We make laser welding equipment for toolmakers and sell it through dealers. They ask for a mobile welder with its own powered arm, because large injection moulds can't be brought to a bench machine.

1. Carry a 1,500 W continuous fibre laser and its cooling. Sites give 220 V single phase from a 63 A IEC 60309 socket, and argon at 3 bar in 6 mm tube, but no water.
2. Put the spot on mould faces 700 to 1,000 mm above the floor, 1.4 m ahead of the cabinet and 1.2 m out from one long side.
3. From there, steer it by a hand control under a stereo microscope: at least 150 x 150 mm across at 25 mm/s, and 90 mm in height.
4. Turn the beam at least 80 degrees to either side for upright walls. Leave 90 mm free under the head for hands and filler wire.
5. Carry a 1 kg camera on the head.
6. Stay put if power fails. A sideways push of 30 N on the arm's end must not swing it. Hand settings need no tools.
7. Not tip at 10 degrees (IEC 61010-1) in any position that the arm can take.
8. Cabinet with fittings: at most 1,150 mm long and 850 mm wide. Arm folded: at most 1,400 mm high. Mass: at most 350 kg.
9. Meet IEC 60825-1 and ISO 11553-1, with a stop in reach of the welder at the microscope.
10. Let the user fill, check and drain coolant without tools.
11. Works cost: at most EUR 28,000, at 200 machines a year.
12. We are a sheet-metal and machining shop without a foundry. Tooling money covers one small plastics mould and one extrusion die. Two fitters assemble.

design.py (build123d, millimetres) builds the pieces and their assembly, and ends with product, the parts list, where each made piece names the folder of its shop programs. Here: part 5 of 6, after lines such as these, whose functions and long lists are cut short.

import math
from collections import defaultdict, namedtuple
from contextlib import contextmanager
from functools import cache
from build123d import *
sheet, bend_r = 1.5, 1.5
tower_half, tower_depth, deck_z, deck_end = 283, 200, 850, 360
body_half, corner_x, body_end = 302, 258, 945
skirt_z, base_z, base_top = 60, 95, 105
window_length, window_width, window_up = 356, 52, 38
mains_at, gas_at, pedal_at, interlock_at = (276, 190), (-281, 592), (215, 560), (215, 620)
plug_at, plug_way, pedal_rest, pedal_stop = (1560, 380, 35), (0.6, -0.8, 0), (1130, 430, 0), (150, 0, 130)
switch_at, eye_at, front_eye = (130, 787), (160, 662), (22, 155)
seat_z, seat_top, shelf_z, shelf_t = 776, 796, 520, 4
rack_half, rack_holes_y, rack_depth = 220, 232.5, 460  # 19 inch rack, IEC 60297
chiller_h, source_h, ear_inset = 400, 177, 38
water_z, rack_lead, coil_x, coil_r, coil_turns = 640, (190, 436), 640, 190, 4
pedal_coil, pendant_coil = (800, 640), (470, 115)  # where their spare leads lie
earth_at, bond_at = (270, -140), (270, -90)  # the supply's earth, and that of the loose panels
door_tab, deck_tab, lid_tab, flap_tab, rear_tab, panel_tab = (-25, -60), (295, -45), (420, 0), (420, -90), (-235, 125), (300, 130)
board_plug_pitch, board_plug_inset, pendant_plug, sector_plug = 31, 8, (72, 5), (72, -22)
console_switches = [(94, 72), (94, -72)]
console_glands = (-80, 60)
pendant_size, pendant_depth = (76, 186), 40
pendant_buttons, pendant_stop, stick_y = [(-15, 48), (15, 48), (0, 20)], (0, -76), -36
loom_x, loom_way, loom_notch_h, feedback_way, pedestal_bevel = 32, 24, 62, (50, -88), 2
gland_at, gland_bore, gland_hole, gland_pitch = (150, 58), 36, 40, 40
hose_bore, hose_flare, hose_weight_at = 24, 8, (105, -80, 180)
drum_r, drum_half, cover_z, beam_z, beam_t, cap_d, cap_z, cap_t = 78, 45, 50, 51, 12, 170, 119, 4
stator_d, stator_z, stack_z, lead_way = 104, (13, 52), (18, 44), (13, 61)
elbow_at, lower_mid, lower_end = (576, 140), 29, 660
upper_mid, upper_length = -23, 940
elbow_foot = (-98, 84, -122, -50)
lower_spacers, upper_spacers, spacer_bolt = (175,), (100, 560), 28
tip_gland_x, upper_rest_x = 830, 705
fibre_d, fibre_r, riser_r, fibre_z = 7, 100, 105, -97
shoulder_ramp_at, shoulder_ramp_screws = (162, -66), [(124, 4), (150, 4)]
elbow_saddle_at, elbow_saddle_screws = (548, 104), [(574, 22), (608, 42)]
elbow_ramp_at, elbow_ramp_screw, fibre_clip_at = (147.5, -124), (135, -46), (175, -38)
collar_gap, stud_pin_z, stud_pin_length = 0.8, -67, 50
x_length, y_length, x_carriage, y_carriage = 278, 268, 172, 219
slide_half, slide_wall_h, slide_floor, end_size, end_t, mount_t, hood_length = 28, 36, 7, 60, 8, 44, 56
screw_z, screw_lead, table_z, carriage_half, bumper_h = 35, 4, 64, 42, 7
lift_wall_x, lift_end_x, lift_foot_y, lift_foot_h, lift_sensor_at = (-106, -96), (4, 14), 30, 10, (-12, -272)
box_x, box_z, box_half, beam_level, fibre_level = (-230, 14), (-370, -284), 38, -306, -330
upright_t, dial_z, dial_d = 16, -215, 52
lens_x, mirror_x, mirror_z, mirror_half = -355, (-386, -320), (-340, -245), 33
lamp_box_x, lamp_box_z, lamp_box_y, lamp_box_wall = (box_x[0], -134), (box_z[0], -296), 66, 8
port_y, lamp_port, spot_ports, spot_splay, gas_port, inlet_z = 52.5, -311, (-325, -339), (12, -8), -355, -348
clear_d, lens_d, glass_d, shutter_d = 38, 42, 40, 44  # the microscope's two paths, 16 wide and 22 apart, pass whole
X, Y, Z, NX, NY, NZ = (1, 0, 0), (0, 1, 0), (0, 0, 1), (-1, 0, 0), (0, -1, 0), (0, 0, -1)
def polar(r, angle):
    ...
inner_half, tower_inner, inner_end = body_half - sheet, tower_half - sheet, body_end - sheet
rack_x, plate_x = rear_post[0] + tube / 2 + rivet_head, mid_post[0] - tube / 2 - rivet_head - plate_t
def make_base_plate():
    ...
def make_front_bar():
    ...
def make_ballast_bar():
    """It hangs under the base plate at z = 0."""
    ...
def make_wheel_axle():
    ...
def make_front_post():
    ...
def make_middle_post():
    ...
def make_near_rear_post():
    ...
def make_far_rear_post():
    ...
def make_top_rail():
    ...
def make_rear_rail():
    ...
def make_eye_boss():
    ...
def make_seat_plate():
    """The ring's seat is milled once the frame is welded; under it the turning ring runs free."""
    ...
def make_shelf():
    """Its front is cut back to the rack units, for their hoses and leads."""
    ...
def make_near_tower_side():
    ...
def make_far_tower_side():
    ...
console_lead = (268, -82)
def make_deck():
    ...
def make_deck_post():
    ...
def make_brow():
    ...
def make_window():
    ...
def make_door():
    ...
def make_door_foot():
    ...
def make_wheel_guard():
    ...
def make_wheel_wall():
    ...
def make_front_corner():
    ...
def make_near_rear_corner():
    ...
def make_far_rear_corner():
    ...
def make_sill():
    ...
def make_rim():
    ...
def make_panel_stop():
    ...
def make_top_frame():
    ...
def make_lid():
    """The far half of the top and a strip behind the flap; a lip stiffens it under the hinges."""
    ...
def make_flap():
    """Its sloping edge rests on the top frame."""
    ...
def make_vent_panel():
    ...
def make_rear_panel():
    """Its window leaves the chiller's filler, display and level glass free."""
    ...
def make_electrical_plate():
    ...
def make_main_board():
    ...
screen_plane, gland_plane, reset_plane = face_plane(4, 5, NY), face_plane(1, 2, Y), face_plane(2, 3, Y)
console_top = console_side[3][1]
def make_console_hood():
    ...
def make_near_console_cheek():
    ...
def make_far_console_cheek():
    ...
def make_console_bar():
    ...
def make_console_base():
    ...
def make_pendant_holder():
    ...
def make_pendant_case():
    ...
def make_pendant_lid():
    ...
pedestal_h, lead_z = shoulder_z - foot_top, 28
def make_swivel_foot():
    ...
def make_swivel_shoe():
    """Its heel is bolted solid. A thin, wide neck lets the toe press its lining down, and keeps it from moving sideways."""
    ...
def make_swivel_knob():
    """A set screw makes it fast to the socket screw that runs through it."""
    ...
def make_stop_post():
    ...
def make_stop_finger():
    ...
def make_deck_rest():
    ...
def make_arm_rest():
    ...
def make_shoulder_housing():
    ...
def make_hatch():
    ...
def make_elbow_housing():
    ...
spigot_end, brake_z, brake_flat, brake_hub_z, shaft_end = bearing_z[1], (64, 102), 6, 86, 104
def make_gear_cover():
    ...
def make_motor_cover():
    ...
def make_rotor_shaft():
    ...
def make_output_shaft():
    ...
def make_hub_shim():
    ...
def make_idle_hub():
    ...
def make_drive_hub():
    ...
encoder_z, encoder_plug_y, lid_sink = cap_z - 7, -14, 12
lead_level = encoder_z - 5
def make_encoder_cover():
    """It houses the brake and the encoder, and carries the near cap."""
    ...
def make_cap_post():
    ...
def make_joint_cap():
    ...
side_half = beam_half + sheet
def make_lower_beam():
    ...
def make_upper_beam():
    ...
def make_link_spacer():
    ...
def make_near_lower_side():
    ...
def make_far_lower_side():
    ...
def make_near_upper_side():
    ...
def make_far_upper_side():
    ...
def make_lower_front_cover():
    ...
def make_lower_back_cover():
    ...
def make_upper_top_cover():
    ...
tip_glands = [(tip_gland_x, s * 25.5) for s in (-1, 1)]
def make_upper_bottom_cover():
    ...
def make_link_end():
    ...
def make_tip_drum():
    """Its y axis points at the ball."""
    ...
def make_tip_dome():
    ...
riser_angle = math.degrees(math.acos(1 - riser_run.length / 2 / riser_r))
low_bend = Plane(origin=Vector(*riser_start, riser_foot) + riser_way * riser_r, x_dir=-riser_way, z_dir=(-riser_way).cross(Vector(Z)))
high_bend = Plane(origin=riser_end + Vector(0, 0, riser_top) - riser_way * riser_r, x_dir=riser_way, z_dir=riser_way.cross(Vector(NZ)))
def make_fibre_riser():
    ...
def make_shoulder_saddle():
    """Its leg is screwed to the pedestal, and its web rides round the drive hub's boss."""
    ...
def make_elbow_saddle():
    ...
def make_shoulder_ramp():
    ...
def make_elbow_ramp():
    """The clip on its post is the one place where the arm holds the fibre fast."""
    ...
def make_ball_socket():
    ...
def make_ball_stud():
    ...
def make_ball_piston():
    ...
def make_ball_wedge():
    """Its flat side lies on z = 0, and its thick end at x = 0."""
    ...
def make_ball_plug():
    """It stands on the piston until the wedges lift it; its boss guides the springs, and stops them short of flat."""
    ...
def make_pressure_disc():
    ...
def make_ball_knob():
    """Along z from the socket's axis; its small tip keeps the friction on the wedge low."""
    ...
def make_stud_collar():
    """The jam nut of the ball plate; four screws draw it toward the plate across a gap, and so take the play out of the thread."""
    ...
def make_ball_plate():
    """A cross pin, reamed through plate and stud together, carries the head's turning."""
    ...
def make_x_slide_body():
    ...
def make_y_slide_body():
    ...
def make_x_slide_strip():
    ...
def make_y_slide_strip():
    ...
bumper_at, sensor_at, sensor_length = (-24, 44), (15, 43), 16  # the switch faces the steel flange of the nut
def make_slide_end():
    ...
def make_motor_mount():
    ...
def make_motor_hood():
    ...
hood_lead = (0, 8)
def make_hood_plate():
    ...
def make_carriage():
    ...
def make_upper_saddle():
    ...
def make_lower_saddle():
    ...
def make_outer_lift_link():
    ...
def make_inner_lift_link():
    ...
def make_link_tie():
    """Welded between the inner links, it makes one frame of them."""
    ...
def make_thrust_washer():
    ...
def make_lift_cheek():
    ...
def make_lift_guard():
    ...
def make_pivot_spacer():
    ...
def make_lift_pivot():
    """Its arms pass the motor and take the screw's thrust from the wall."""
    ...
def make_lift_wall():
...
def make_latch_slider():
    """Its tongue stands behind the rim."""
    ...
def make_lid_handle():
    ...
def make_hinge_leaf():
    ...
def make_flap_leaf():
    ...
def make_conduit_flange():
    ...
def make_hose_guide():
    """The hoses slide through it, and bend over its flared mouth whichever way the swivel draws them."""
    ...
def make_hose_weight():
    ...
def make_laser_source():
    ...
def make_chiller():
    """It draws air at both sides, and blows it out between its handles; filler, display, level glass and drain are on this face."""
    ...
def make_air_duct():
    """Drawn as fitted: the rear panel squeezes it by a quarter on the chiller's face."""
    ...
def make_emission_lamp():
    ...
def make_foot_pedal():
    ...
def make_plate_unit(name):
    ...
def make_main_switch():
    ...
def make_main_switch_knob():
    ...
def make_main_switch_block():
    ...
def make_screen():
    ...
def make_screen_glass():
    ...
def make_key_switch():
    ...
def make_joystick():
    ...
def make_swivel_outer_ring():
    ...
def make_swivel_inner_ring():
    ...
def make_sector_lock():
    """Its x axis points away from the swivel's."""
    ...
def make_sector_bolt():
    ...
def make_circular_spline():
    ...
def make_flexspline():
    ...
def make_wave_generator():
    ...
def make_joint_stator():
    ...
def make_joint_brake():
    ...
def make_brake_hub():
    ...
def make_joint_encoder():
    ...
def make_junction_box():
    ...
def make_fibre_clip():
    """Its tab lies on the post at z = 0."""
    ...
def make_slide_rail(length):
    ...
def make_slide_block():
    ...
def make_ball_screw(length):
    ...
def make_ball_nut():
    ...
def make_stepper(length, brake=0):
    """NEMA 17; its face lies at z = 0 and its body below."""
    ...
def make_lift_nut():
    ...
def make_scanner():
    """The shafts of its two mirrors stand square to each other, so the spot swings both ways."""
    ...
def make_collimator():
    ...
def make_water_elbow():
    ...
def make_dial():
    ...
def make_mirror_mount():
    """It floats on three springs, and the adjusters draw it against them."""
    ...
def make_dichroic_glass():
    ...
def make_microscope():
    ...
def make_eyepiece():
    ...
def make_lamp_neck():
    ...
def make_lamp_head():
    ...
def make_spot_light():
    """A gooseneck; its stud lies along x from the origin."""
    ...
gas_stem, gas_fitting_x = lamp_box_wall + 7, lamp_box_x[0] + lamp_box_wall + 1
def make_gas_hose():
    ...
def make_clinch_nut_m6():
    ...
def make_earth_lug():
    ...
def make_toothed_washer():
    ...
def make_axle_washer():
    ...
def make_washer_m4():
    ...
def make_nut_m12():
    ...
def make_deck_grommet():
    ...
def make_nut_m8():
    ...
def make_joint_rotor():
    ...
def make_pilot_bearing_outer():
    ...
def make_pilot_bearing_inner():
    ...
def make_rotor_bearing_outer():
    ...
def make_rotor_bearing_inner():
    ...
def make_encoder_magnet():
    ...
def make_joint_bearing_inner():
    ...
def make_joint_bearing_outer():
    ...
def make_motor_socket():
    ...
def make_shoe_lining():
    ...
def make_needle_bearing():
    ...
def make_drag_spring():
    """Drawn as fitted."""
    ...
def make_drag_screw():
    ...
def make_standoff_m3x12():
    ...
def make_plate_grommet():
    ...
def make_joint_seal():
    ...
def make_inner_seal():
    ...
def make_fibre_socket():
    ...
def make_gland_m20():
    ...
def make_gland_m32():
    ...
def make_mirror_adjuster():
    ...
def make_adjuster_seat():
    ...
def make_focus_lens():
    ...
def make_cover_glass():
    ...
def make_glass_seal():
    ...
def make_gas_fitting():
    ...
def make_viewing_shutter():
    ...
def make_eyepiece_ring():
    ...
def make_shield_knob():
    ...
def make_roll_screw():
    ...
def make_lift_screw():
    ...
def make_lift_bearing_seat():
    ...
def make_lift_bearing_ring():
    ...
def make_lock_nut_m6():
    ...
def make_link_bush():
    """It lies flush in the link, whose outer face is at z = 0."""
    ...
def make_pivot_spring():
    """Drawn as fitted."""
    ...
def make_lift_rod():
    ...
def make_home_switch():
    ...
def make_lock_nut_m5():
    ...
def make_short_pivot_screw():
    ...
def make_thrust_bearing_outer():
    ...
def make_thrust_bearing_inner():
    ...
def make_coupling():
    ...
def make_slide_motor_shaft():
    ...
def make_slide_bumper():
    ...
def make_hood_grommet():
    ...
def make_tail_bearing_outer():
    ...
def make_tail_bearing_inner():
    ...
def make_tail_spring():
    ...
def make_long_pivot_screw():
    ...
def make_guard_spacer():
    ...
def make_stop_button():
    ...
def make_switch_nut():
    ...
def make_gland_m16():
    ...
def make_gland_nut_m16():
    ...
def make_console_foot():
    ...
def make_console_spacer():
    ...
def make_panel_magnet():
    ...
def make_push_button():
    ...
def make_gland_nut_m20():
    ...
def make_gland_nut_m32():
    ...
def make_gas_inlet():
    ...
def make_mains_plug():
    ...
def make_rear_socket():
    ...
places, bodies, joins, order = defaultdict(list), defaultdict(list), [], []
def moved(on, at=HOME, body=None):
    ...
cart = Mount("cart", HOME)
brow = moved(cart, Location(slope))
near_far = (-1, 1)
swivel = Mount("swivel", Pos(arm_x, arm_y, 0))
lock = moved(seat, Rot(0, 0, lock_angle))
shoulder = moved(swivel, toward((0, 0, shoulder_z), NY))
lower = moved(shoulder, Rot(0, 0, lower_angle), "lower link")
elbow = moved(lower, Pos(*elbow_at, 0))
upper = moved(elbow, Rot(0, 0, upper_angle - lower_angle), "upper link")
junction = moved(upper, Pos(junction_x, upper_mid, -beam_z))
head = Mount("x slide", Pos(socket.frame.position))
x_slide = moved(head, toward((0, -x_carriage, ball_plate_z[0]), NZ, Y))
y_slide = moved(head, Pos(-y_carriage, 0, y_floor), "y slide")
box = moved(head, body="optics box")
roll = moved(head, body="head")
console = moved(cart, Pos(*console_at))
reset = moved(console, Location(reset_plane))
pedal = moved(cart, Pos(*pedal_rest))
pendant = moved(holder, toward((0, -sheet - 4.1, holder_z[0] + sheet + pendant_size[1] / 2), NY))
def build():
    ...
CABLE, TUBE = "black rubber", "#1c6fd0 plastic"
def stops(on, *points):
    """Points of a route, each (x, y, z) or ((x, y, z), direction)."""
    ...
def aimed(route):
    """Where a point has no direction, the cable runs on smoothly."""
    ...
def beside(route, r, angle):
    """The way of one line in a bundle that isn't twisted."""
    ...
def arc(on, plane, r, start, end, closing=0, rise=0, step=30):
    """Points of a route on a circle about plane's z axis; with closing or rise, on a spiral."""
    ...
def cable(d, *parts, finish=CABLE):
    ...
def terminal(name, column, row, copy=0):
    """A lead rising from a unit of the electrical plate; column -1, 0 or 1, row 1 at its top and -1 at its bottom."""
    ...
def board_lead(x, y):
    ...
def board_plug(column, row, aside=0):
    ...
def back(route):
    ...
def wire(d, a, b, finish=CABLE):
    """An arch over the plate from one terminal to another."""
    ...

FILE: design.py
def wire_cabinet():
    live, neutral, earth, side, lead = "#7a4a22 plastic", "#2a56b0 plastic", "#8fbf26 plastic", 274, rack_lead[1]
    feed = terminal("Terminal block", 0, -1)[0]
    mains_r = (mains_at[0] - feed.at.Y) / 2
    mains = stops(cart, (plug_at, plug_way), (1700, 110, 10), (1725, -180, 10), (1670, -320, 10), (1545, -380, 10), (1385, -300, 10), (1230, -110, 10), ((1175, 90, 10), (-0.25, 1, 0)), (1130, 215, 62), (1062, 268, 158),
                  ((body_end + 35, *mains_at), NX), ((body_end - 10, *mains_at), NX), ((420, *mains_at), NX))
    mains += arc(cart, Plane((feed.at.X - 15, mains_at[0] - mains_r, feed.at.Z)), mains_r, 90, 270) + back([feed])
    to_switch = lambda y, x: stops(cart, (175 + x, -112 + y, 330), (175 + x, -120 + y, 590), (140 + x, -140 + y, 668), (112 + x, -178 + y, 705), (122 + x, -215 + y, 735),
                                   ((switch_at[0] + x, -tower_half + 30 + y, switch_at[1] - 24), (0, -0.5, 1)))
    cores = lambda d, a, b: [wire(d, terminal(a[0], c0, *a[2:]), terminal(b[0], c1, *b[2:]), colour) for c0, c1, colour in zip(a[1], b[1], (live, neutral))]
    behind = lambda y, z, up=0: stops(cart, (170, -110, lead - 10 + up), (215, y + 12, lead + up), ((plate_x - 20, y, lead + up), X), ((plate_x + 3, y, lead + up), X),
                                      *[((plate_x + 70, y, 520), Z)] * (z > lead + up), ((rack_x - rack_depth, y, z), X))
    breaker = terminal("Laser breaker", 0, -1)
    to_source = breaker[:1] + arc(cart, Plane(breaker[1].at + Vector(0, 0, 50), X, NY), 50, 270, 180) + stops(cart, (155, -110, 365), ((plate_x - 60, -176, lead), X))
    to_source += arc(cart, Plane((plate_x + 3, -176, lead + 62), X, NY), 62, 270, 360) + arc(cart, Plane((plate_x + 127, -176, lead + 72), X, NY), 62, 180, 90) + stops(cart, ((rack_x - rack_depth, -176, lead + 134), X))
    socket = lambda y, z: stops(cart, ((body_end - 12, y, z), NX), (body_end - 26, y + 25, z), ((rack_x - 10, side + 4, z), NX), ((310, side + 4, z), NX), (275, 235, z), (235, 205, z - 15), (180, 110, z - 35))
    tread = stops(cart, ((body_end + sheet + 7, *pedal_at), X), (1010, 250, 490), (1025, 345, 150), (1000, 500, 48)) + arc(cart, Plane((*pedal_coil, 30)), 180, 0, 1350, rise=-26.5, step=45)
    tread += stops(pedal, ((-40, 0, 20), X), ((20, 0, 20), X))
    console_back = moved(console, Location(gland_plane))
    to_console = stops(cart, (170, -90, 700), ((*console_lead, seat_z), Z), ((*console_lead, deck_z), Z)) + stops(console_back, ((console_glands[1], 10, 25), NZ), ((console_glands[1], 10, -10), NZ))
    to_pendant = stops(console_back, ((console_glands[0], 10, -10), Z), ((console_glands[0], 10, 25), Z)) + stops(cart, (298, -198, 880), ((312, -120, deck_z + 4), (0.2, 1, 0)), (350, -25, deck_z + 4))
    to_pendant += arc(cart, Plane((*pendant_coil, deck_z + 4)), 100, 270, 2340, closing=55, step=45)
    to_pendant += stops(cart, (424, 75, deck_z + 12), (392, 0, deck_z + 13), (338, -90, deck_z + 14), (306, -178, 902), (290, -250, 920), (246, -290, 896), (140, -336, 812), (88, -315, 740))
    to_pendant += stops(pendant, ((0, pendant_size[1] / 2 + 25, 18), NY), ((0, pendant_size[1] / 2 - 9, 18), NY))
    inside = lambda at, aside=0: stops(console, (85 - aside, at[1] * 0.8, 70), ((at[0] - aside, at[1], console_top - 26), Z))
    riser = lambda x: [(x - 5, -112, 120), (x, -190, 122), (x, -228, 170), (x, -228, 700)]
    bonds = [
        [(230, -85, 118), (100, -70, 120), (15, -63, 150), ((*door_tab, base_top + 13), NZ)],
        [*riser(288), (335, -200, 748), (395, -165, 775), ((*lid_tab, deck_z - 12), Z)],
        [*riser(282), (286, -150, 748), (294, -52, 790), ((*deck_tab, deck_z - 12), Z)],
        [(292, -112, 118), (304, -245, 120), ((345, -280, 120), X), ((890, -280, 120), X), (918, -258, 122), ((body_end - 11, *rear_tab), X)],
        *[[(286, bond_at[1] + 25 * s, 120), ((panel_tab[0], 200 * s, 124), (0, s, 0)), ((panel_tab[0], s * (inner_half - 11), panel_tab[1]), (0, s, 0))] for s in near_far],
    ]
    lug = lambda to: tuple((q := Vector(*bond_at, base_top + 3)) + (Vector(*to[:2], q.Z) - q).normalized() * 6)
    coolant = lambda y, low, high: stops(cart, ((rack_x - rack_depth, y, low), NX), ((plate_x + 50, y, (low + high) / 2), Z), ((rack_x - rack_depth, y, high), X))
    panel = stops(moved(console, Location(screen_plane)), ((0, 0, -20), Z))
    return [
        cable(20, mains),
        cable(6.5, terminal("Terminal block", 1, -1), stops(cart, (165, 100, 150), (185, -60, 140), ((earth_at[0] - 6, earth_at[1], base_top + 3), X)), finish=earth),
        *[cable(3, stops(cart, lug(route[0]), *route), finish=earth) for route in bonds],
        cable(3, stops(cart, lug(riser(276)[0]), *riser(276), (325, -190, 748), (385, -140, 765)), stops(moved(cart, body="flap"), (410, -70, 800), ((*flap_tab, deck_z - 12), Z)), finish=earth),
        *[cable(6.5, terminal(name, s, 1), to_switch(5 * s, x), finish=colour) for name, x in (("Terminal block", -8), ("Breaker", 8)) for s, colour in zip(near_far, (live, neutral))],
        *cores(6.5, ("Breaker", near_far, -1), ("Mains filter", near_far, -1)),
        *cores(6.5, ("Mains filter", near_far, 1), ("Contactor", (-1, 0), 1)),
        *cores(6.5, ("Contactor", (-1, 0), -1), ("Contactor", (-1, 0), -1, 1)),
        *cores(6.5, ("Contactor", (-1, 0), 1, 1), ("Laser breaker", near_far, 1)),
        *cores(6.5, ("Contactor", (-1, 0), 1, 1), ("Drive breaker", near_far, 1)),
        *cores(6.5, ("Mains filter", near_far, 1), ("Branch breaker", near_far, 1)),
        wire(7, terminal("Branch breaker", -1, -1), terminal("Logic supply", 0, -1)),
        wire(7, terminal("Drive breaker", 0, -1), terminal("Drive supply", 0, -1)),
        cable(15, to_source),
        cable(4, terminal("Safety relay", 0, -1), behind(-192, 630, 14)),
        cable(9, terminal("Branch breaker", 1, -1), behind(-206, lead)),
        *[cable(12, coolant(y, lead, 600), finish=TUBE) for y in (120, 150)],
        cable(4, board_plug(-2, -1), behind(-192, 600)),
        cable(4, board_plug(-1, -1), behind(-197, lead, -10)),
        *[wire(6, terminal("Drive supply", k - 1, 1), terminal("Servo drive", -1, -1, k)) for k in range(2)],
        wire(6, terminal("Servo drive", -1, -1), terminal("Shunt regulator", 0, 1)),
        *[wire(4, terminal("Logic supply", k - 1, 1), terminal("Servo drive", 0, -1, k)) for k in range(2)],
        *[wire(3, board_plug(0, -1, 3 * k - 1.5), terminal("Servo drive", 1, -1, k)) for k in range(2)],
        *[wire(3, terminal("Safety relay", k - 1, -1), terminal("Servo drive", 0, -1, k)) for k in range(2)],
        *[wire(4, terminal("Safety relay", 1, -1), terminal("Stepper drive", -1, -1, k)) for k in range(3)],
        *[wire(3, board_plug(1, -1, 5 * k - 7.5), terminal("Stepper drive", 1, -1, k)) for k in range(3)],
        *[wire(4, terminal("Stepper drive", 0, 1, k), terminal("Arm terminals", k - 1, -1)) for k in range(3)],
        wire(4, terminal("Logic supply", -1, 1), board_plug(-2, 1)),
        wire(4, terminal("Logic supply", 0, 1), terminal("Safety relay", -1, 1)),
        wire(4, terminal("Logic supply", 1, 1), terminal("Galvo drive", -1, -1)),
        *[wire(4, terminal("Safety relay", 0, 1), terminal("Contactor", 1, 1, k)) for k in range(2)],
        cable(3, terminal("Safety relay", 1, -1), stops(cart, (130, -140, 640), (58, -130, 750)), stops(brow, ((-130, window_up, sheet + 7), NZ))),
        cable(4, board_lead(*sector_plug), stops(cart, (190, -85, 720), ((255, -48, seat_z), (0.4, 0.1, 1))), stops(lock, (165, -55, 820), ((165, -16, 822), Y))),
        cable(4, terminal("Reach monitor", 1, 1), stops(cart, (168, -100, 330), (165, -85, 640), (190, -75, 720), ((248, -42, seat_z), (0.4, 0.1, 1))), stops(lock, (152, -50, 820), ((152, -16, 822), Y))),
        *[wire(4, terminal("Servo drive", 1, 1, k), terminal("Reach monitor", k - 1, 1)) for k in range(2)],
        wire(4, terminal("Logic supply", 1, -1), terminal("Reach monitor", -1, -1)),
        wire(4, terminal("Reach monitor", 0, -1), terminal("Safety relay", 0, 1)),
        wire(3, board_plug(2, -1), terminal("Galvo drive", 1, -1)),
        wire(4, terminal("Galvo drive", 0, 1), terminal("Arm terminals", 1, 1)),
        wire(4, board_plug(-1, 1), terminal("Arm terminals", -1, 1)),
        wire(3, board_plug(1, -1, 7.5), terminal("Arm terminals", -1, 1)),
        wire(3, board_plug(2, 1), terminal("Gas valve", 0, 1)),
        wire(3, board_plug(-1, -1, 4), terminal("Safety relay", -1, 1)),
        cable(6, stops(cart, ((body_end - 12, *gas_at), NX), ((860, -side, gas_at[1]), NX), ((300, -side, gas_at[1]), NX), (230, -255, 608), (205, -198, 632)), back(terminal("Gas valve", 1, -1)[:1]), finish=TUBE),
        cable(4, socket(*pedal_at), back(board_plug(0, 1))),
        *[cable(4, socket(y, z), back(terminal("Safety relay", column, 1))) for (y, z), column in (((pedal_at[0], pedal_at[1] + 4.5), 0), (interlock_at, 1))],
        cable(7, tread),
        cable(4, stops(pedal, ((20, 0, 20), X), (62, 0, 52), ((100, 0, 76), X), ((pedal_stop[0], 0, pedal_stop[2] - 26), Z))),
        cable(4.5, board_plug(1, 1), beside(aimed(to_console), 2.7, 0), panel),
        cable(4.5, terminal("Safety relay", 1, 1), beside(aimed(to_console), 2.7, 120), inside(console_switches[0])),
        cable(3, back(inside(console_switches[0], 5)), inside(console_switches[1])),
        cable(3, back(inside(console_switches[1], 5)), stops(reset, (0, -5, -45), ((0, 0, -22), Z))),
        cable(4.5, board_lead(*pendant_plug), beside(aimed(to_console), 2.7, 240), stops(console, (70, -10, 45)), beside(aimed(to_pendant), 1.6, 0), stops(pendant, (0, 35, 10), ((0, stick_y + 16.5, 16), NY))),
        cable(3, back(inside(console_switches[1], -5))[:1], stops(console, (86, -76, 68)), beside(aimed(to_pendant), 2.3, 180),
              stops(pendant, (14, 66, 8), (23, 40, 5), (23, -30, 5), ((*pendant_stop, pendant_depth - 26), (0, -1, 1)))),
        cable(8, to_pendant),
        *[cable(1.5, stops(pendant, ((x / 5 + s, stick_y + 16.3, 14), Y), ((x + 3 * s, y - 8, 8), Y), ((x + 3 * s, y, pendant_depth - 22), Z))) for x, y in pendant_buttons for s in near_far],
    ]


def wire_arm():
    """Fibre, hoses and loom each hang in a loop of their own in the tower, from which the swivel and the joints draw their slack."""
    hung, flat = moved(head, body="upper link"), lambda at: Plane((*at, fibre_z))
    tip_exit = lambda z: stops(upper, ((tip_gland_x, upper_mid + side_half, z), Y), ((tip_gland_x, upper_mid + side_half + 26, z), Y))
    # Behind the head the fibre runs on the centre line of a clip-on bend limiter, whose links lock at fibre_r; the hoses lie round it.
    tip_r, tip_y = 102, 42
    tip_bend = Plane((tip_gland_x - tip_r, tip_y, tip_glands[1][1]))
    loop = arc(upper, tip_bend, tip_r, -90, -9) + arc(upper, tip_bend, tip_r, -9, 0)[1:]
    loop += stops(hung, ((145, -17, -80), (0.16, 0.27, -0.95)), ((174, 12, -138), (0.61, 0.5, -0.61)))
    loop += stops(box, ((336, 67, -205), (0.84, -0.08, -0.53)), ((389, 45, -269), (0.32, -0.42, -0.85)), ((392, 13, -326), (-0.24, -0.52, -0.82)), ((361, -19, -370), (-0.71, -0.47, -0.53)),
                  ((294, -45, -393), (-0.98, -0.18, -0.05)), ((180, -27, -357), (-0.7, 0.47, 0.54)), ((box_x[1] + 76, 0, fibre_level), NX))
    fibre = arc(cart, Plane((coil_x, 0, shelf_z + shelf_t + source_h)), coil_r, 270, 270 - 360 * coil_turns, rise=8 * coil_turns) + stops(cart, ((355, -208, 735), NX))
    fibre += arc(cart, Plane((205, -240, 580), X, NY), 155, 90, 180) + arc(cart, Plane((50, -60, 380), Y, X), 180, 180, 360)
    fibre += arc(swivel, low_bend, riser_r, 0, riser_angle) + arc(swivel, high_bend, riser_r, riser_angle, 0)[1:]
    fibre += arc(lower, flat(shoulder_ramp_at), fibre_r, 130, 90) + arc(lower, flat(elbow_saddle_at), fibre_r, -90, 0) + arc(upper, flat(elbow_ramp_at), fibre_r, 105, 90)
    fibre += stops(upper, *(((x, elbow_ramp_at[1] + fibre_r, fibre_z), X) for x in (fibre_clip_at[0] + 10, 320)), (470, -24, -57), (560, -31, -16)) + loop
    # From the middle of the lower link to that of the upper one, hoses and loom share a wrap-round sleeve; its lines fill a circle of 24.
    sleeve_way = aimed(stops(lower, ((380, lower_mid, 88), X), (480, lower_mid, 88), (560, 48, 92), (608, 86, 103)) + stops(upper, (0, -58, 105), (80, -35, 97), (160, upper_mid, 88), ((360, upper_mid, 88), X)))
    x, y, z = hose_weight_at
    conduit = stops(cart, (160, -100, 672), (112, -178, 630), ((x, y - 110, 560), NZ))
    conduit += arc(cart, Plane((x, y - 25, z + 85), Y, X), 85, 180, 270) + arc(cart, Plane((x, y + 25, z + 85), Y, X), 85, 270, 360)
    conduit += stops(cart, ((x, y + 110, 590), Z), ((*gland_at, seat_z), Z), ((*gland_at, deck_z + 14), Z)) + stops(shoulder, (-72, -66, 105), (-57, 0, 104))
    conduit = aimed(conduit + stops(lower, (18, 55, 104), (85, 38, 98), ((200, lower_mid + 8, 98), X)))
    tip_way = aimed(stops(upper, (465, upper_mid - 8, 57), (560, upper_mid - 6, 20)) + loop)
    hose = lambda k, packed, last: beside(conduit, 3.5, 120 * k) + beside(sleeve_way, 8.9, packed) + beside(tip_way, 7, last)[:-1] + beside(tip_way, 17, last)[-1:]
    loom = stops(cart, ((105, 150, 660), (-0.8, 0.6, -0.2)), (66, 212, 625), ((53, 252, 540), NZ)) + arc(cart, Plane((134, 252, 420), X, NY), 81, 180, 360) + stops(cart, ((215, 252, 600), Z))
    notch_r, notch_angle = 40, 78
    notch_run, notch_rise = 2 * (notch_r - polar(notch_r, notch_angle)[0]), 2 * polar(notch_r, notch_angle)[1]
    loom += stops(swivel, ((loom_x, 0, seat_z), Z)) + arc(shoulder, Plane((loom_x + notch_r, -pedestal_h, 0)), notch_r, 180, 180 - notch_angle)
    loom += arc(shoulder, Plane((loom_x + notch_run - notch_r, notch_rise - pedestal_h, 0)), notch_r, -notch_angle, 0)[1:]
    loom = aimed(loom + stops(lower, ((88, -37, 0), (0.35, 0.94, 0)), ((116, 8, 0), (0.75, 0.66, 0)), ((lower_spacers[0], lower_mid, 0), X), (222, lower_mid, 20), (262, lower_mid, 57)))
    turning = next(k for k, s in enumerate(loom) if s.body == "swivel")
    source_x, socket_x = rack_x - rack_depth, box_x[1] + 40
    water = lambda y: stops(cart, ((source_x, y, 470), NX), ((source_x - 62, y, 555), Z), ((plate_x + 4, y, water_z), NX), ((plate_x - 15, y, water_z), NX), (190, y - 50, 660))
    jacket = lambda s, way: stops(box, ((socket_x, 10 * s, fibre_level + 14 * s), way))
    water_elbow = lambda k: stops(box, ((water_ports[k][0] + 6, water_y, water_ports[k][1]), NX))
    hole = lambda on, x: stops(on, ((x, -58, lead_level), Y), ((x, -34, lead_level), Y))
    feedback = lambda on: hole(on, 2) + stops(on, ((2, encoder_plug_y - 2.5, lead_level), Y))
    brake = lambda on: hole(on, -2) + stops(on, ((-2, -22, brake_z[1]), (0, 1, -1)))
    pedestal = lambda s: stops(shoulder, (40 + 2 * s, -108, 0), *(((feedback_way[0] + 2 * s, feedback_way[1], z), Z) for z in (16, cover_z)), (28 + 2 * s, -86, 98))
    trunk = lambda d, column, spot, y: cable(d, terminal("Arm terminals", column, 1), beside(loom, *spot), beside(sleeve_way, *spot),
                                             stops(upper, (455, upper_mid + 10, 57 + y), (560, upper_mid + 8, 8 + y)), stops(junction, ((-15, y, 26), (1, 0, -1))))
    phases = lambda on, foot_y: [cable(2.5, stops(on, ((x, foot_y + 10, lead_z), Y), ((x, -68, lead_z), Y), ((x, -56.5, 38), Z), ((x, -49, stator_z[1] - 5), (0, 1, 0.3)))) for x in (-3, 0, 3)]
    inlet = lambda y, z: stops(box, *(((x, port_y + y, inlet_z + z), NX) for x in (30, lamp_box_x[1] + 25, lamp_box_x[1] - lamp_box_wall - 2)))
    stem_end = lambda z: stops(box, ((lamp_box_x[0] + lamp_box_wall, port_y, z), NX))
    cables = [
        cable(fibre_d, fibre, finish="#e6c619 plastic"),
        cable(21, conduit[2:]),
        cable(26, sleeve_way),
        cable(25, loop[3:]),
        cable(13, stops(box, (95, 38, -335)), inlet(0, 0)[:2]),
        cable(6, water(gland_at[1] - 14), hose(0, 183, 130), jacket(-1, NX), finish=TUBE),
        cable(6, jacket(1, X), stops(box, ((socket_x + 22, 28, -326), (0, 1, -0.5)), ((socket_x, water_y, water_ports[0][1]), NX)), water_elbow(0), finish=TUBE),
        cable(6, water(gland_at[1] + 14), hose(1, 232, -20), stops(box, ((45, water_y, water_ports[1][1]), NX)), water_elbow(1), finish=TUBE),
        cable(6, terminal("Gas valve", -1, -1), hose(2, 276, 50)[1:], inlet(0, -3.4), stops(box, ((gas_fitting_x + 26, port_y, gas_port), NX), ((gas_fitting_x + 10, port_y, gas_port), NX)), finish=TUBE),
        trunk(11, 0, (6.4, 0), 8),
        trunk(9.5, 1, (7.1, 111), -8),
        cable(7, terminal("Servo drive", 0, 1, 1), beside(loom, 8, 259)[:-2], stops(lower, (330, 10, 10), (450, 6, 28), (530, -14, lead_z)), stops(elbow, ((0, elbow_foot[2] - 10, lead_z), Y))),
        cable(3.5, terminal("Servo drive", 1, 1, 1), beside(loom, 10, 60), beside(sleeve_way, 10, 60)[:2], feedback(elbow)),
        cable(3.5, terminal("Servo drive", -1, 1, 1), beside(loom, 3.7, 199), beside(sleeve_way, 2.9, 211)[:2], brake(elbow)),
        cable(7, terminal("Servo drive", 0, 1), beside(loom, 15.5, 259)[:turning], stops(swivel, ((0, -lead_z, seat_z), Z)), stops(shoulder, ((0, -pedestal_h - 10, lead_z), Y))),
        cable(3.5, terminal("Servo drive", 1, 1), beside(loom, 9.5, 183)[:turning + 2], pedestal(1), feedback(shoulder)),
        cable(3.5, terminal("Servo drive", -1, 1), beside(loom, 9.2, 212)[:turning + 2], pedestal(-1), brake(shoulder)),
        *phases(shoulder, -pedestal_h),
        *phases(elbow, elbow_foot[2]),
    ]
    fan = aimed(stops(junction, ((25, 0, 26), (1, 0, 1))) + stops(upper, (755, upper_mid - 5, -15)) + tip_exit(tip_glands[0][1]) + stops(hung, (140, 34, -90), (182, 52, -160))
                + stops(box, (280, 30, -226), (346, 8, -280), (330, 6, -342), (240, 16, -345), ((120, 34, -322), NX)))
    hood = lambda on, length: stops(on, ((length + mount_t + hood_length + 3, *hood_lead), NX), ((length + mount_t + 40, 0, screw_z - 21), (-1, 0, 0.6)))
    flank = lambda: stops(box, (60, 44, -300), *(((x, box_half + 6, box_z[1] - 6), NX) for x in (0, -120, -222)))
    sensor = lambda on: stops(on, ((-sensor_length - 9, 26, sensor_at[1]), NY), ((0.5 - sensor_length, *sensor_at), X))
    leads = [
        (4.5, 4, stops(hung, (125, 70, -85)) + stops(x_slide, (x_length + 125, 50, 14)) + hood(x_slide, x_length)),
        (2.5, 4, stops(hung, (112, 14, -70)) + stops(x_slide, (130, 60, 40), ((10, 37, 44), NX)) + sensor(x_slide)),
        (4.5, 9, stops(box, (262, 4, -328), (200, 0, -280)) + hood(y_slide, y_length)),
        (2.5, 9, stops(box, (262, 10, -328), (190, 30, -262)) + stops(y_slide, ((y_length + 60, 37, 42), NX), ((10, 37, 42), NX)) + sensor(y_slide)),
        (4.5, 9, stops(box, (255, 12, -335), (190, 16, -288), (130, 22, -268), (60, 28, -258), ((10, 29, -241.4), NX), ((-106, 29, -241.4), NX), ((-126, 21, -248), NY))),
        (2.5, 9, stops(box, (255, 8, -335), (190, 10, -290), (110, -4, -274), ((lift_end_x[0] - 1 + sensor_length, *lift_sensor_at), NX))),
        (5, 11, inlet(-3, 2) + stops(box, ((scanner_lead[0], box_half, scanner_lead[1]), NY), ((scanner_lead[0], pocket_y, scanner_lead[1]), NY))),
        (5, 11, stops(box, ((10, port_y, -312), NX), ((collimator_lead[0], box_half, collimator_lead[1]), NY), ((collimator_lead[0], pocket_y, collimator_lead[1]), NY))),
        (3, 11, flank() + stops(box, (-242, 46, -270), (-256, 40, -232), ((upright_x - 8, dial_d / 2, dial_z), NY))),
        (3, 11, flank() + stops(box, (-262, 66, -285)) + stops(roll, (-325, 60, -268), ((lens_x, mirror_half + 4, shutter_z + 3), NY), ((lens_x, shutter_d / 2, shutter_z + 3), NY))),
        *[(2.5, 11, inlet(*at) + stem_end(z)) for at, z in zip(((1, 4.8), (3.4, 3.2), (4.4, 0.6)), (lamp_port, *spot_ports))],
    ]
    spots = [(3, a) for a in (0, 120, 240)] + [(7, 36 * k) for k in range(10)]
    return cables + [cable(19, fan[2:9])] + [cable(d, fan[:1], beside(fan, *spot)[1:count], rest) for (d, count, rest), spot in zip(leads, spots)]


if __name__ == "__main__":
    build()
    assembly = Compound(children=[
        *[at * make_base_plate() for at in places["Base plate"]],  # Base plate
        *[at * make_front_bar() for at in places["Front bar"]],  # Front bar
        *[at * make_wheel_axle() for at in places["Wheel axle"]],  # Wheel axle
        *[at * make_front_post() for at in places["Front post"]],  # Front post
        *[at * make_middle_post() for at in places["Middle post"]],  # Middle post
        *[at * make_near_rear_post() for at in places["Near rear post"]],  # Near rear post
        *[at * make_far_rear_post() for at in places["Far rear post"]],  # Far rear post
        *[at * make_shelf() for at in places["Shelf"]],  # Shelf
        *[at * make_seat_plate() for at in places["Seat plate"]],  # Seat plate
        *[at * make_top_rail() for at in places["Top rail"]],  # Top rail
        *[at * make_rear_rail() for at in places["Rear rail"]],  # Rear rail
        *[at * make_top_frame() for at in places["Top frame"]],  # Top frame
        *[at * make_eye_boss() for at in places["Eye boss"]],  # Eye boss
        *[at * make_wheel_wall() for at in places["Wheel wall"]],  # Wheel wall
        *[at * make_wheel_guard() for at in places["Wheel guard"]],  # Wheel guard
        *[at * make_near_tower_side() for at in places["Near tower side"]],  # Near tower side
        *[at * make_clinch_nut_m6() for at in places["Clinch nut M6"]],  # Clinch nut M6
        *[at * make_front_corner() for at in places["Front corner"]],  # Front corner
        *[at * make_near_rear_corner() for at in places["Near rear corner"]],  # Near rear corner
        *[at * make_far_rear_corner() for at in places["Far rear corner"]],  # Far rear corner
        *[at * make_sill() for at in places["Sill"]],  # Sill
        *[at * make_rim() for at in places["Rim"]],  # Rim
        *[at * make_panel_stop() for at in places["Panel stop"]],  # Panel stop
        *[at * make_panel_magnet() for at in places["Panel magnet"]],  # Panel magnet
        *[at * make_dowel(6, 16) for at in places["Dowel 6x16"]],  # Dowel 6x16
        *[at * make_far_tower_side() for at in places["Far tower side"]],  # Far tower side
        *[at * make_rivet_nut() for at in places["Rivet nut"]],  # Rivet nut
        *[at * make_toothed_washer() for at in places["Toothed washer"]],  # Toothed washer
        *[at * make_earth_lug() for at in places["Earth lug"]],  # Earth lug
        *[at * make_cap_screw(6, 10) for at in places["Cap screw M6x10"]],  # Cap screw M6x10
        *[at * make_wheel() for at in places["Wheel"]],  # Wheel
        *[at * make_axle_washer() for at in places["Axle washer"]],  # Axle washer
        *[at * make_button_screw(8, 16) for at in places["Button screw M8x16"]],  # Button screw M8x16
        *[at * make_caster_plate() for at in places["Caster plate"]],  # Caster plate
        *[at * make_caster_fork() for at in places["Caster fork"]],  # Caster fork
        *[at * make_caster_wheel() for at in places["Caster wheel"]],  # Caster wheel
        *[at * make_cap_screw(8, 12) for at in places["Cap screw M8x12"]],  # Cap screw M8x12
        *[at * make_eye_bolt() for at in places["Eye bolt"]],  # Eye bolt
        *[at * make_nut_m12() for at in places["Nut M12"]],  # Nut M12
        *[at * make_ballast_bar() for at in places["Ballast bar"]],  # Ballast bar
        *[at * make_swivel_outer_ring() for at in places["Swivel outer ring"]],  # Swivel outer ring
        *[at * make_swivel_inner_ring() for at in places["Swivel inner ring"]],  # Swivel inner ring
        *[at * make_cap_screw(8, 30) for at in places["Cap screw M8x30"]],  # Cap screw M8x30
        *[at * make_swivel_foot() for at in places["Swivel foot"]],  # Swivel foot
        *[at * make_dowel(6, 24) for at in places["Stop pin"]],  # Stop pin
        *[at * make_fibre_riser() for at in places["Fibre riser"]],  # Fibre riser
        *[at * make_cap_screw(8, 35) for at in places["Cap screw M8x35"]],  # Cap screw M8x35
        *[at * make_stop_post() for at in places["Stop post"]],  # Stop post
        *[at * make_stop_finger() for at in places["Stop finger"]],  # Stop finger
        *[at * make_button_screw(10, 60) for at in places["Button screw M10x60"]],  # Button screw M10x60
        *[at * make_sector_lock() for at in places["Sector lock"]],  # Sector lock
        *[at * make_sector_bolt() for at in places["Sector bolt"]],  # Sector bolt
        *[at * make_cap_screw(6, 16) for at in places["Cap screw M6x16"]],  # Cap screw M6x16
        *[at * make_swivel_shoe() for at in places["Swivel shoe"]],  # Swivel shoe
        *[at * make_shoe_lining() for at in places["Shoe lining"]],  # Shoe lining
        *[at * make_cap_screw(8, 55) for at in places["Cap screw M8x55"]],  # Cap screw M8x55
        *[at * make_main_switch_block() for at in places["Main switch block"]],  # Main switch block
        *[at * make_main_switch() for at in places["Main switch"]],  # Main switch
        *[at * make_main_switch_knob() for at in places["Main switch knob"]],  # Main switch knob
        *[at * make_deck() for at in places["Deck"]],  # Deck
        *[at * make_brow() for at in places["Brow"]],  # Brow
        *[at * make_deck_post() for at in places["Deck post"]],  # Deck post
        *[at * make_earth_tab() for at in places["Earth tab"]],  # Earth tab
        *[at * make_deck_grommet() for at in places["Deck grommet"]],  # Deck grommet
        *[at * make_window() for at in places["Window"]],  # Window
        *[at * make_emission_lamp() for at in places["Emission lamp"]],  # Emission lamp
        *[at * make_cap_screw(6, 30) for at in places["Cap screw M6x30"]],  # Cap screw M6x30
        *[at * make_needle_bearing() for at in places["Needle bearing"]],  # Needle bearing
        *[at * make_swivel_knob() for at in places["Swivel knob"]],  # Swivel knob
        *[at * make_cap_screw(8, 100) for at in places["Cap screw M8x100"]],  # Cap screw M8x100
        *[at * make_set_screw(6, 16) for at in places["Set screw M6x16"]],  # Set screw M6x16
        *[at * make_conduit_flange() for at in places["Conduit flange"]],  # Conduit flange
        *[at * make_hose_guide() for at in places["Hose guide"]],  # Hose guide
        *[at * make_hose_weight() for at in places["Hose weight"]],  # Hose weight
        *[at * make_tapping_screw(4.2, 9.5) for at in places["Tapping screw 4.2x9.5"]],  # Tapping screw 4.2x9.5
        *[at * make_deck_rest() for at in places["Deck rest"]],  # Deck rest
        *[at * make_tapping_screw(4.2, 25) for at in places["Tapping screw 4.2x25"]],  # Tapping screw 4.2x25
        *[at * make_nut_m8() for at in places["Nut M8"]],  # Nut M8
        *[at * make_rest_bolt() for at in places["Rest bolt"]],  # Rest bolt
        *[at * make_shoulder_housing() for at in places["Shoulder housing"]],  # Shoulder housing
        *[at * make_motor_socket() for at in places["Motor socket"]],  # Motor socket
        *[at * make_circular_spline() for at in places["Circular spline"]],  # Circular spline
        *[at * make_flexspline() for at in places["Flexspline"]],  # Flexspline
        *[at * make_wave_generator() for at in places["Wave generator"]],  # Wave generator
        *[at * make_cap_screw(6, 40) for at in places["Cap screw M6x40"]],  # Cap screw M6x40
        *[at * make_rotor_shaft() for at in places["Rotor shaft"]],  # Rotor shaft
        *[at * make_cap_screw(4, 14) for at in places["Cap screw M4x14"]],  # Cap screw M4x14
        *[at * make_joint_stator() for at in places["Joint stator"]],  # Joint stator
        *[at * make_joint_rotor() for at in places["Joint rotor"]],  # Joint rotor
        *[at * make_output_shaft() for at in places["Output shaft"]],  # Output shaft
        *[at * make_pilot_bearing_outer() for at in places["Pilot bearing outer"]],  # Pilot bearing outer
        *[at * make_pilot_bearing_inner() for at in places["Pilot bearing inner"]],  # Pilot bearing inner
        *[at * make_motor_cover() for at in places["Motor cover"]],  # Motor cover
        *[at * make_rotor_bearing_outer() for at in places["Rotor bearing outer"]],  # Rotor bearing outer
        *[at * make_rotor_bearing_inner() for at in places["Rotor bearing inner"]],  # Rotor bearing inner
        *[at * make_gear_cover() for at in places["Gear cover"]],  # Gear cover
        *[at * make_joint_brake() for at in places["Joint brake"]],  # Joint brake
        *[at * make_brake_hub() for at in places["Brake hub"]],  # Brake hub
        *[at * make_cap_screw(3, 40) for at in places["Cap screw M3x40"]],  # Cap screw M3x40
        *[at * make_encoder_magnet() for at in places["Encoder magnet"]],  # Encoder magnet
        *[at * make_flat_screw(4, 12) for at in places["Flat screw M4x12"]],  # Flat screw M4x12
        *[at * make_joint_bearing_inner() for at in places["Joint bearing inner"]],  # Joint bearing inner
        *[at * make_joint_bearing_outer() for at in places["Joint bearing outer"]],  # Joint bearing outer
        *[at * make_encoder_cover() for at in places["Encoder cover"]],  # Encoder cover
        *[at * make_joint_encoder() for at in places["Joint encoder"]],  # Joint encoder
        *[at * make_button_screw(3, 6) for at in places["Button screw M3x6"]],  # Button screw M3x6
        *[at * make_cap_screw(3, 30) for at in places["Cap screw M3x30"]],  # Cap screw M3x30
        *[at * make_hatch() for at in places["Hatch"]],  # Hatch
        *[at * make_cap_screw(10, 45) for at in places["Cap screw M10x45"]],  # Cap screw M10x45
        *[at * make_electrical_plate() for at in places["Electrical plate"]],  # Electrical plate
        *[at * make_standoff_m3x12() for at in places["Standoff M3x12"]],  # Standoff M3x12
        *[at * make_cap_screw(6, 20) for at in places["Cap screw M6x20"]],  # Cap screw M6x20
        *[at * make_plate_grommet() for at in places["Plate grommet"]],  # Plate grommet
        *[at * make_plate_unit("Servo drive") for at in places["Servo drive"]],  # Servo drive
        *[at * make_cap_screw(4, 6) for at in places["Cap screw M4x6"]],  # Cap screw M4x6
        *[at * make_plate_unit("Stepper drive") for at in places["Stepper drive"]],  # Stepper drive
        *[at * make_plate_unit("Galvo drive") for at in places["Galvo drive"]],  # Galvo drive
        *[at * make_plate_unit("Safety relay") for at in places["Safety relay"]],  # Safety relay
        *[at * make_plate_unit("Branch breaker") for at in places["Branch breaker"]],  # Branch breaker
        *[at * make_plate_unit("Terminal block") for at in places["Terminal block"]],  # Terminal block
        *[at * make_plate_unit("Breaker") for at in places["Breaker"]],  # Breaker
        *[at * make_plate_unit("Laser breaker") for at in places["Laser breaker"]],  # Laser breaker
        *[at * make_plate_unit("Drive breaker") for at in places["Drive breaker"]],  # Drive breaker
        *[at * make_plate_unit("Reach monitor") for at in places["Reach monitor"]],  # Reach monitor
        *[at * make_plate_unit("Mains filter") for at in places["Mains filter"]],  # Mains filter
        *[at * make_plate_unit("Contactor") for at in places["Contactor"]],  # Contactor
        *[at * make_plate_unit("Logic supply") for at in places["Logic supply"]],  # Logic supply

        *[at * make_plate_unit("Drive supply") for at in places["Drive supply"]],  # Drive supply
        *[at * make_plate_unit("Shunt regulator") for at in places["Shunt regulator"]],  # Shunt regulator
        *[at * make_plate_unit("Arm terminals") for at in places["Arm terminals"]],  # Arm terminals
        *[at * make_plate_unit("Gas valve") for at in places["Gas valve"]],  # Gas valve
        *[at * make_main_board() for at in places["Main board"]],  # Main board
        *[at * make_cap_screw(3, 6) for at in places["Cap screw M3x6"]],  # Cap screw M3x6
        *[at * make_chiller() for at in places["Chiller"]],  # Chiller
        *[at * make_laser_source() for at in places["Laser source"]],  # Laser source
        *[at * make_lower_beam() for at in places["Lower beam"]],  # Lower beam
        *[at * make_joint_seal() for at in places["Joint seal"]],  # Joint seal
        *[at * make_hub_shim() for at in places["Hub shim"]],  # Hub shim
        *[at * make_drive_hub() for at in places["Drive hub"]],  # Drive hub
        *[at * make_cap_screw(6, 25) for at in places["Cap screw M6x25"]],  # Cap screw M6x25
        *[at * make_cap_screw(10, 65) for at in places["Cap screw M10x65"]],  # Cap screw M10x65
        *[at * make_link_spacer() for at in places["Link spacer"]],  # Link spacer
        *[at * make_elbow_housing() for at in places["Elbow housing"]],  # Elbow housing
        *[at * make_idle_hub() for at in places["Idle hub"]],  # Idle hub
        *[at * make_inner_seal() for at in places["Inner seal"]],  # Inner seal
        *[at * make_button_screw(10, 30) for at in places["Button screw M10x30"]],  # Button screw M10x30
        *[at * make_button_screw(8, 25) for at in places["Button screw M8x25"]],  # Button screw M8x25
        *[at * make_upper_beam() for at in places["Upper beam"]],  # Upper beam
        *[at * make_tip_dome() for at in places["Tip dome"]],  # Tip dome
        *[at * make_tapping_screw(4.8, 25) for at in places["Tapping screw 4.8x25"]],  # Tapping screw 4.8x25
        *[at * make_junction_box() for at in places["Junction box"]],  # Junction box
        *[at * make_cap_screw(4, 10) for at in places["Cap screw M4x10"]],  # Cap screw M4x10
        *[at * make_ball_socket() for at in places["Ball socket"]],  # Ball socket
        *[at * make_ball_stud() for at in places["Ball stud"]],  # Ball stud
        *[at * make_ball_piston() for at in places["Ball piston"]],  # Ball piston
        *[at * make_drag_spring() for at in places["Drag spring"]],  # Drag spring
        *[at * make_ball_wedge() for at in places["Ball wedge"]],  # Ball wedge
        *[at * make_ball_plug() for at in places["Ball plug"]],  # Ball plug
        *[at * make_pressure_disc() for at in places["Pressure disc"]],  # Pressure disc
        *[at * make_ball_knob() for at in places["Ball knob"]],  # Ball knob
        *[at * make_button_screw(5, 8) for at in places["Button screw M5x8"]],  # Button screw M5x8
        *[at * make_tip_drum() for at in places["Tip drum"]],  # Tip drum
        *[at * make_cap_screw(5, 16) for at in places["Cap screw M5x16"]],  # Cap screw M5x16
        *[at * make_drag_screw() for at in places["Drag screw"]],  # Drag screw
        *[at * make_shoulder_saddle() for at in places["Shoulder saddle"]],  # Shoulder saddle
        *[at * make_shoulder_ramp() for at in places["Shoulder ramp"]],  # Shoulder ramp
        *[at * make_elbow_ramp() for at in places["Elbow ramp"]],  # Elbow ramp
        *[at * make_fibre_clip() for at in places["Fibre clip"]],  # Fibre clip
        *[at * make_cap_screw(4, 40) for at in places["Cap screw M4x40"]],  # Cap screw M4x40
        *[at * make_elbow_saddle() for at in places["Elbow saddle"]],  # Elbow saddle
        *[at * make_far_lower_side() for at in places["Far lower side"]],  # Far lower side
        *[at * make_near_lower_side() for at in places["Near lower side"]],  # Near lower side
        *[at * make_lower_back_cover() for at in places["Lower back cover"]],  # Lower back cover
        *[at * make_button_screw(4, 10) for at in places["Button screw M4x10"]],  # Button screw M4x10
        *[at * make_lower_front_cover() for at in places["Lower front cover"]],  # Lower front cover
        *[at * make_far_upper_side() for at in places["Far upper side"]],  # Far upper side
        *[at * make_near_upper_side() for at in places["Near upper side"]],  # Near upper side
        *[at * make_upper_top_cover() for at in places["Upper top cover"]],  # Upper top cover
        *[at * make_upper_bottom_cover() for at in places["Upper bottom cover"]],  # Upper bottom cover
        *[at * make_arm_rest() for at in places["Arm rest"]],  # Arm rest
        *[at * make_link_end() for at in places["Link end"]],  # Link end
        *[at * make_cap_post() for at in places["Cap post"]],  # Cap post
        *[at * make_joint_cap() for at in places["Joint cap"]],  # Joint cap
        *[at * make_button_screw(4, 35) for at in places["Button screw M4x35"]],  # Button screw M4x35
        *[at * make_stud_collar() for at in places["Stud collar"]],  # Stud collar
        *[at * make_optics_box() for at in places["Optics box"]],  # Optics box
        *[at * make_scanner() for at in places["Scanner"]],  # Scanner
        *[at * make_button_screw(4, 16) for at in places["Button screw M4x16"]],  # Button screw M4x16
        *[at * make_collimator() for at in places["Collimator"]],  # Collimator
        *[at * make_water_elbow() for at in places["Water elbow"]],  # Water elbow
        *[at * make_front_box_cover() for at in places["Front box cover"]],  # Front box cover
        *[at * make_flat_screw(3, 8) for at in places["Flat screw M3x8"]],  # Flat screw M3x8
        *[at * make_rear_box_cover() for at in places["Rear box cover"]],  # Rear box cover
        *[at * make_fibre_socket() for at in places["Fibre socket"]],  # Fibre socket
        *[at * make_upright() for at in places["Upright"]],  # Upright
        *[at * make_dial() for at in places["Dial"]],  # Dial
        *[at * make_cap_screw(3, 16) for at in places["Cap screw M3x16"]],  # Cap screw M3x16
        *[at * make_cap_screw(4, 16) for at in places["Cap screw M4x16"]],  # Cap screw M4x16
        *[at * make_roll_collar() for at in places["Roll collar"]],  # Roll collar
        *[at * make_lamp_box() for at in places["Lamp box"]],  # Lamp box
        *[at * make_gland_m20() for at in places["Gland M20"]],  # Gland M20
        *[at * make_gas_hose() for at in places["Gas hose"]],  # Gas hose
        *[at * make_gas_nozzle() for at in places["Gas nozzle"]],  # Gas nozzle
        *[at * make_nozzle_tip() for at in places["Nozzle tip"]],  # Nozzle tip
        *[at * make_gas_fitting() for at in places["Gas fitting"]],  # Gas fitting
        *[at * make_spot_light() for at in places["Spot light"]],  # Spot light
        *[at * make_lamp_neck() for at in places["Lamp neck"]],  # Lamp neck
        *[at * make_lamp_head() for at in places["Lamp head"]],  # Lamp head
        *[at * make_mirror_block() for at in places["Mirror block"]],  # Mirror block
        *[at * make_beam_tube() for at in places["Beam tube"]],  # Beam tube
        *[at * make_dowel(4, 12) for at in places["Roll stop pin"]],  # Roll stop pin
        *[at * make_cap_screw(3, 12) for at in places["Cap screw M3x12"]],  # Cap screw M3x12
        *[at * make_mirror_plate() for at in places["Mirror plate"]],  # Mirror plate
        *[at * make_mirror_spring() for at in places["Mirror spring"]],  # Mirror spring
        *[at * make_mirror_mount() for at in places["Mirror mount"]],  # Mirror mount
        *[at * make_dichroic_glass() for at in places["Dichroic glass"]],  # Dichroic glass
        *[at * make_adjuster_seat() for at in places["Adjuster seat"]],  # Adjuster seat
        *[at * make_mirror_adjuster() for at in places["Mirror adjuster"]],  # Mirror adjuster
        *[at * make_lens_barrel() for at in places["Lens barrel"]],  # Lens barrel
        *[at * make_focus_lens() for at in places["Focus lens"]],  # Focus lens
        *[at * make_lens_spacer() for at in places["Lens spacer"]],  # Lens spacer
        *[at * make_nose_ring() for at in places["Nose ring"]],  # Nose ring
        *[at * make_glass_seal() for at in places["Glass seal"]],  # Glass seal
        *[at * make_cover_glass() for at in places["Cover glass"]],  # Cover glass
        *[at * make_viewing_shutter() for at in places["Viewing shutter"]],  # Viewing shutter
        *[at * make_microscope() for at in places["Microscope"]],  # Microscope
        *[at * make_eyepiece() for at in places["Eyepiece"]],  # Eyepiece
        *[at * make_eyepiece_ring() for at in places["Eyepiece ring"]],  # Eyepiece ring
        *[at * make_set_screw(4, 8) for at in places["Set screw M4x8"]],  # Set screw M4x8
        *[at * make_shield_bar() for at in places["Shield bar"]],  # Shield bar
        *[at * make_shield_knob() for at in places["Shield knob"]],  # Shield knob
        *[at * make_shield() for at in places["Shield"]],  # Shield
        *[at * make_button_screw(3, 10) for at in places["Button screw M3x10"]],  # Button screw M3x10
        *[at * make_roll_screw() for at in places["Roll screw"]],  # Roll screw
        *[at * make_set_screw(5, 10) for at in places["Set screw M5x10"]],  # Set screw M5x10
        *[at * make_lift_pivot() for at in places["Lift pivot"]],  # Lift pivot
        *[at * make_cap_screw(4, 25) for at in places["Cap screw M4x25"]],  # Cap screw M4x25
        *[at * make_lift_wall() for at in places["Lift wall"]],  # Lift wall
        *[at * make_stepper(60) for at in places["Lift motor"]],  # Lift motor
        *[at * make_lift_screw() for at in places["Lift screw"]],  # Lift screw
        *[at * make_lift_nut() for at in places["Lift nut"]],  # Lift nut
        *[at * make_cap_screw(3, 10) for at in places["Cap screw M3x10"]],  # Cap screw M3x10
        *[at * make_lift_rod() for at in places["Lift rod"]],  # Lift rod
        *[at * make_lift_slider() for at in places["Lift slider"]],  # Lift slider
        *[at * make_cap_screw(3, 25) for at in places["Cap screw M3x25"]],  # Cap screw M3x25
        *[at * make_lift_end() for at in places["Lift end"]],  # Lift end
        *[at * make_home_switch() for at in places["Home switch"]],  # Home switch
        *[at * make_lock_nut_m5() for at in places["Lock nut M5"]],  # Lock nut M5
        *[at * make_lift_bearing_seat() for at in places["Lift bearing seat"]],  # Lift bearing seat
        *[at * make_lift_bearing_ring() for at in places["Lift bearing ring"]],  # Lift bearing ring
        *[at * make_lock_nut_m6() for at in places["Lock nut M6"]],  # Lock nut M6
        *[at * make_link_tie() for at in places["Link tie"]],  # Link tie
        *[at * make_thrust_washer() for at in places["Thrust washer"]],  # Thrust washer
        *[at * make_pivot_spring() for at in places["Pivot spring"]],  # Pivot spring
        *[at * make_inner_lift_link() for at in places["Inner lift link"]],  # Inner lift link
        *[at * make_link_bush() for at in places["Link bush"]],  # Link bush
        *[at * make_set_screw(3, 10) for at in places["Set screw M3x10"]],  # Set screw M3x10
        *[at * make_dowel(8, 12) for at in places["Dowel 8x12"]],  # Dowel 8x12
        *[at * make_short_pivot_screw() for at in places["Short pivot screw"]],  # Short pivot screw
        *[at * make_y_slide_body() for at in places["Y slide body"]],  # Y slide body
        *[at * make_slide_rail(y_length) for at in places["Y slide rail"]],  # Y slide rail
        *[at * make_slide_block() for at in places["Slide block"]],  # Slide block
        *[at * make_carriage() for at in places["Carriage"]],  # Carriage
        *[at * make_ball_screw(y_length) for at in places["Y ball screw"]],  # Y ball screw
        *[at * make_ball_nut() for at in places["Y ball nut"]],  # Y ball nut
        *[at * make_cap_screw(3, 8) for at in places["Cap screw M3x8"]],  # Cap screw M3x8
        *[at * make_motor_mount() for at in places["Motor mount"]],  # Motor mount
        *[at * make_thrust_bearing_outer() for at in places["Thrust bearing outer"]],  # Thrust bearing outer
        *[at * make_thrust_bearing_inner() for at in places["Thrust bearing inner"]],  # Thrust bearing inner
        *[at * make_washer_m4() for at in places["Washer M4"]],  # Washer M4
        *[at * make_button_screw(4, 6) for at in places["Button screw M4x6"]],  # Button screw M4x6
        *[at * make_coupling() for at in places["Coupling"]],  # Coupling
        *[at * make_stepper(40, brake=14) for at in places["Slide motor"]],  # Slide motor
        *[at * make_slide_motor_shaft() for at in places["Slide motor shaft"]],  # Slide motor shaft
        *[at * make_slide_bumper() for at in places["Slide bumper"]],  # Slide bumper
        *[at * make_motor_hood() for at in places["Motor hood"]],  # Motor hood
        *[at * make_hood_plate() for at in places["Hood plate"]],  # Hood plate
        *[at * make_hood_grommet() for at in places["Hood grommet"]],  # Hood grommet
        *[at * make_cap_screw(3, 65) for at in places["Cap screw M3x65"]],  # Cap screw M3x65
        *[at * make_slide_end() for at in places["Slide end"]],  # Slide end
        *[at * make_tail_spring() for at in places["Tail spring"]],  # Tail spring
        *[at * make_tail_bearing_outer() for at in places["Tail bearing outer"]],  # Tail bearing outer
        *[at * make_tail_bearing_inner() for at in places["Tail bearing inner"]],  # Tail bearing inner
        *[at * make_y_slide_strip() for at in places["Y slide strip"]],  # Y slide strip
        *[at * make_lower_saddle() for at in places["Lower saddle"]],  # Lower saddle
        *[at * make_lift_cheek() for at in places["Lift cheek"]],  # Lift cheek
        *[at * make_pivot_spacer() for at in places["Pivot spacer"]],  # Pivot spacer
        *[at * make_outer_lift_link() for at in places["Outer lift link"]],  # Outer lift link
        *[at * make_long_pivot_screw() for at in places["Long pivot screw"]],  # Long pivot screw
        *[at * make_guard_spacer() for at in places["Guard spacer"]],  # Guard spacer
        *[at * make_lift_guard() for at in places["Lift guard"]],  # Lift guard
        *[at * make_x_slide_body() for at in places["X slide body"]],  # X slide body
        *[at * make_slide_rail(x_length) for at in places["X slide rail"]],  # X slide rail
        *[at * make_ball_screw(x_length) for at in places["X ball screw"]],  # X ball screw
        *[at * make_ball_nut() for at in places["X ball nut"]],  # X ball nut
        *[at * make_x_slide_strip() for at in places["X slide strip"]],  # X slide strip
        *[at * make_upper_saddle() for at in places["Upper saddle"]],  # Upper saddle
        *[at * make_ball_plate() for at in places["Ball plate"]],  # Ball plate
        *[at * make_dowel(6, stud_pin_length) for at in places["Stud pin"]],  # Stud pin
        *[at * make_console_spacer() for at in places["Console spacer"]],  # Console spacer
        *[at * make_console_hood() for at in places["Console hood"]],  # Console hood
        *[at * make_near_console_cheek() for at in places["Near console cheek"]],  # Near console cheek
        *[at * make_far_console_cheek() for at in places["Far console cheek"]],  # Far console cheek
        *[at * make_console_bar() for at in places["Console bar"]],  # Console bar
        *[at * make_screen() for at in places["Screen"]],  # Screen
        *[at * make_screen_glass() for at in places["Screen glass"]],  # Screen glass
        *[at * make_stop_button() for at in places["Stop button"]],  # Stop button
        *[at * make_switch_nut() for at in places["Switch nut"]],  # Switch nut
        *[at * make_key_switch() for at in places["Key switch"]],  # Key switch
        *[at * make_push_button() for at in places["Push button"]],  # Push button
        *[at * make_console_base() for at in places["Console base"]],  # Console base
        *[at * make_gland_m16() for at in places["Gland M16"]],  # Gland M16
        *[at * make_gland_nut_m16() for at in places["Gland nut M16"]],  # Gland nut M16
        *[at * make_console_foot() for at in places["Console foot"]],  # Console foot
        *[at * make_pendant_holder() for at in places["Pendant holder"]],  # Pendant holder
        *[at * make_pendant_case() for at in places["Pendant case"]],  # Pendant case
        *[at * make_joystick() for at in places["Joystick"]],  # Joystick
        *[at * make_button_screw(3, 8) for at in places["Button screw M3x8"]],  # Button screw M3x8
        *[at * make_pendant_lid() for at in places["Pendant lid"]],  # Pendant lid
        *[at * make_gland_m32() for at in places["Gland M32"]],  # Gland M32
        *[at * make_gland_nut_m32() for at in places["Gland nut M32"]],  # Gland nut M32
        *[at * make_gland_nut_m20() for at in places["Gland nut M20"]],  # Gland nut M20
        *[at * make_gas_inlet() for at in places["Gas inlet"]],  # Gas inlet
        *[at * make_mains_plug() for at in places["Mains plug"]],  # Mains plug
        *[at * make_foot_pedal() for at in places["Foot pedal"]],  # Foot pedal
        *[at * make_lid() for at in places["Lid"]],  # Lid
        *[at * make_lid_handle() for at in places["Lid handle"]],  # Lid handle
        *[at * make_flap() for at in places["Flap"]],  # Flap
        *[at * make_flap_leaf() for at in places["Flap leaf"]],  # Flap leaf
        *[at * make_hinge_leaf() for at in places["Hinge leaf"]],  # Hinge leaf
        *[at * make_vent_panel() for at in places["Vent panel"]],  # Vent panel
        *[at * make_panel_latch() for at in places["Panel latch"]],  # Panel latch
        *[at * make_latch_slider() for at in places["Latch slider"]],  # Latch slider
        *[at * make_rear_panel() for at in places["Rear panel"]],  # Rear panel
        *[at * make_air_duct() for at in places["Air duct"]],  # Air duct
        *[at * make_rear_socket() for at in places["Rear socket"]],  # Rear socket
        *[at * make_door() for at in places["Door"]],  # Door
        *[at * make_door_foot() for at in places["Door foot"]],  # Door foot
        *[at * make_door_lock() for at in places["Door lock"]],  # Door lock
    ])
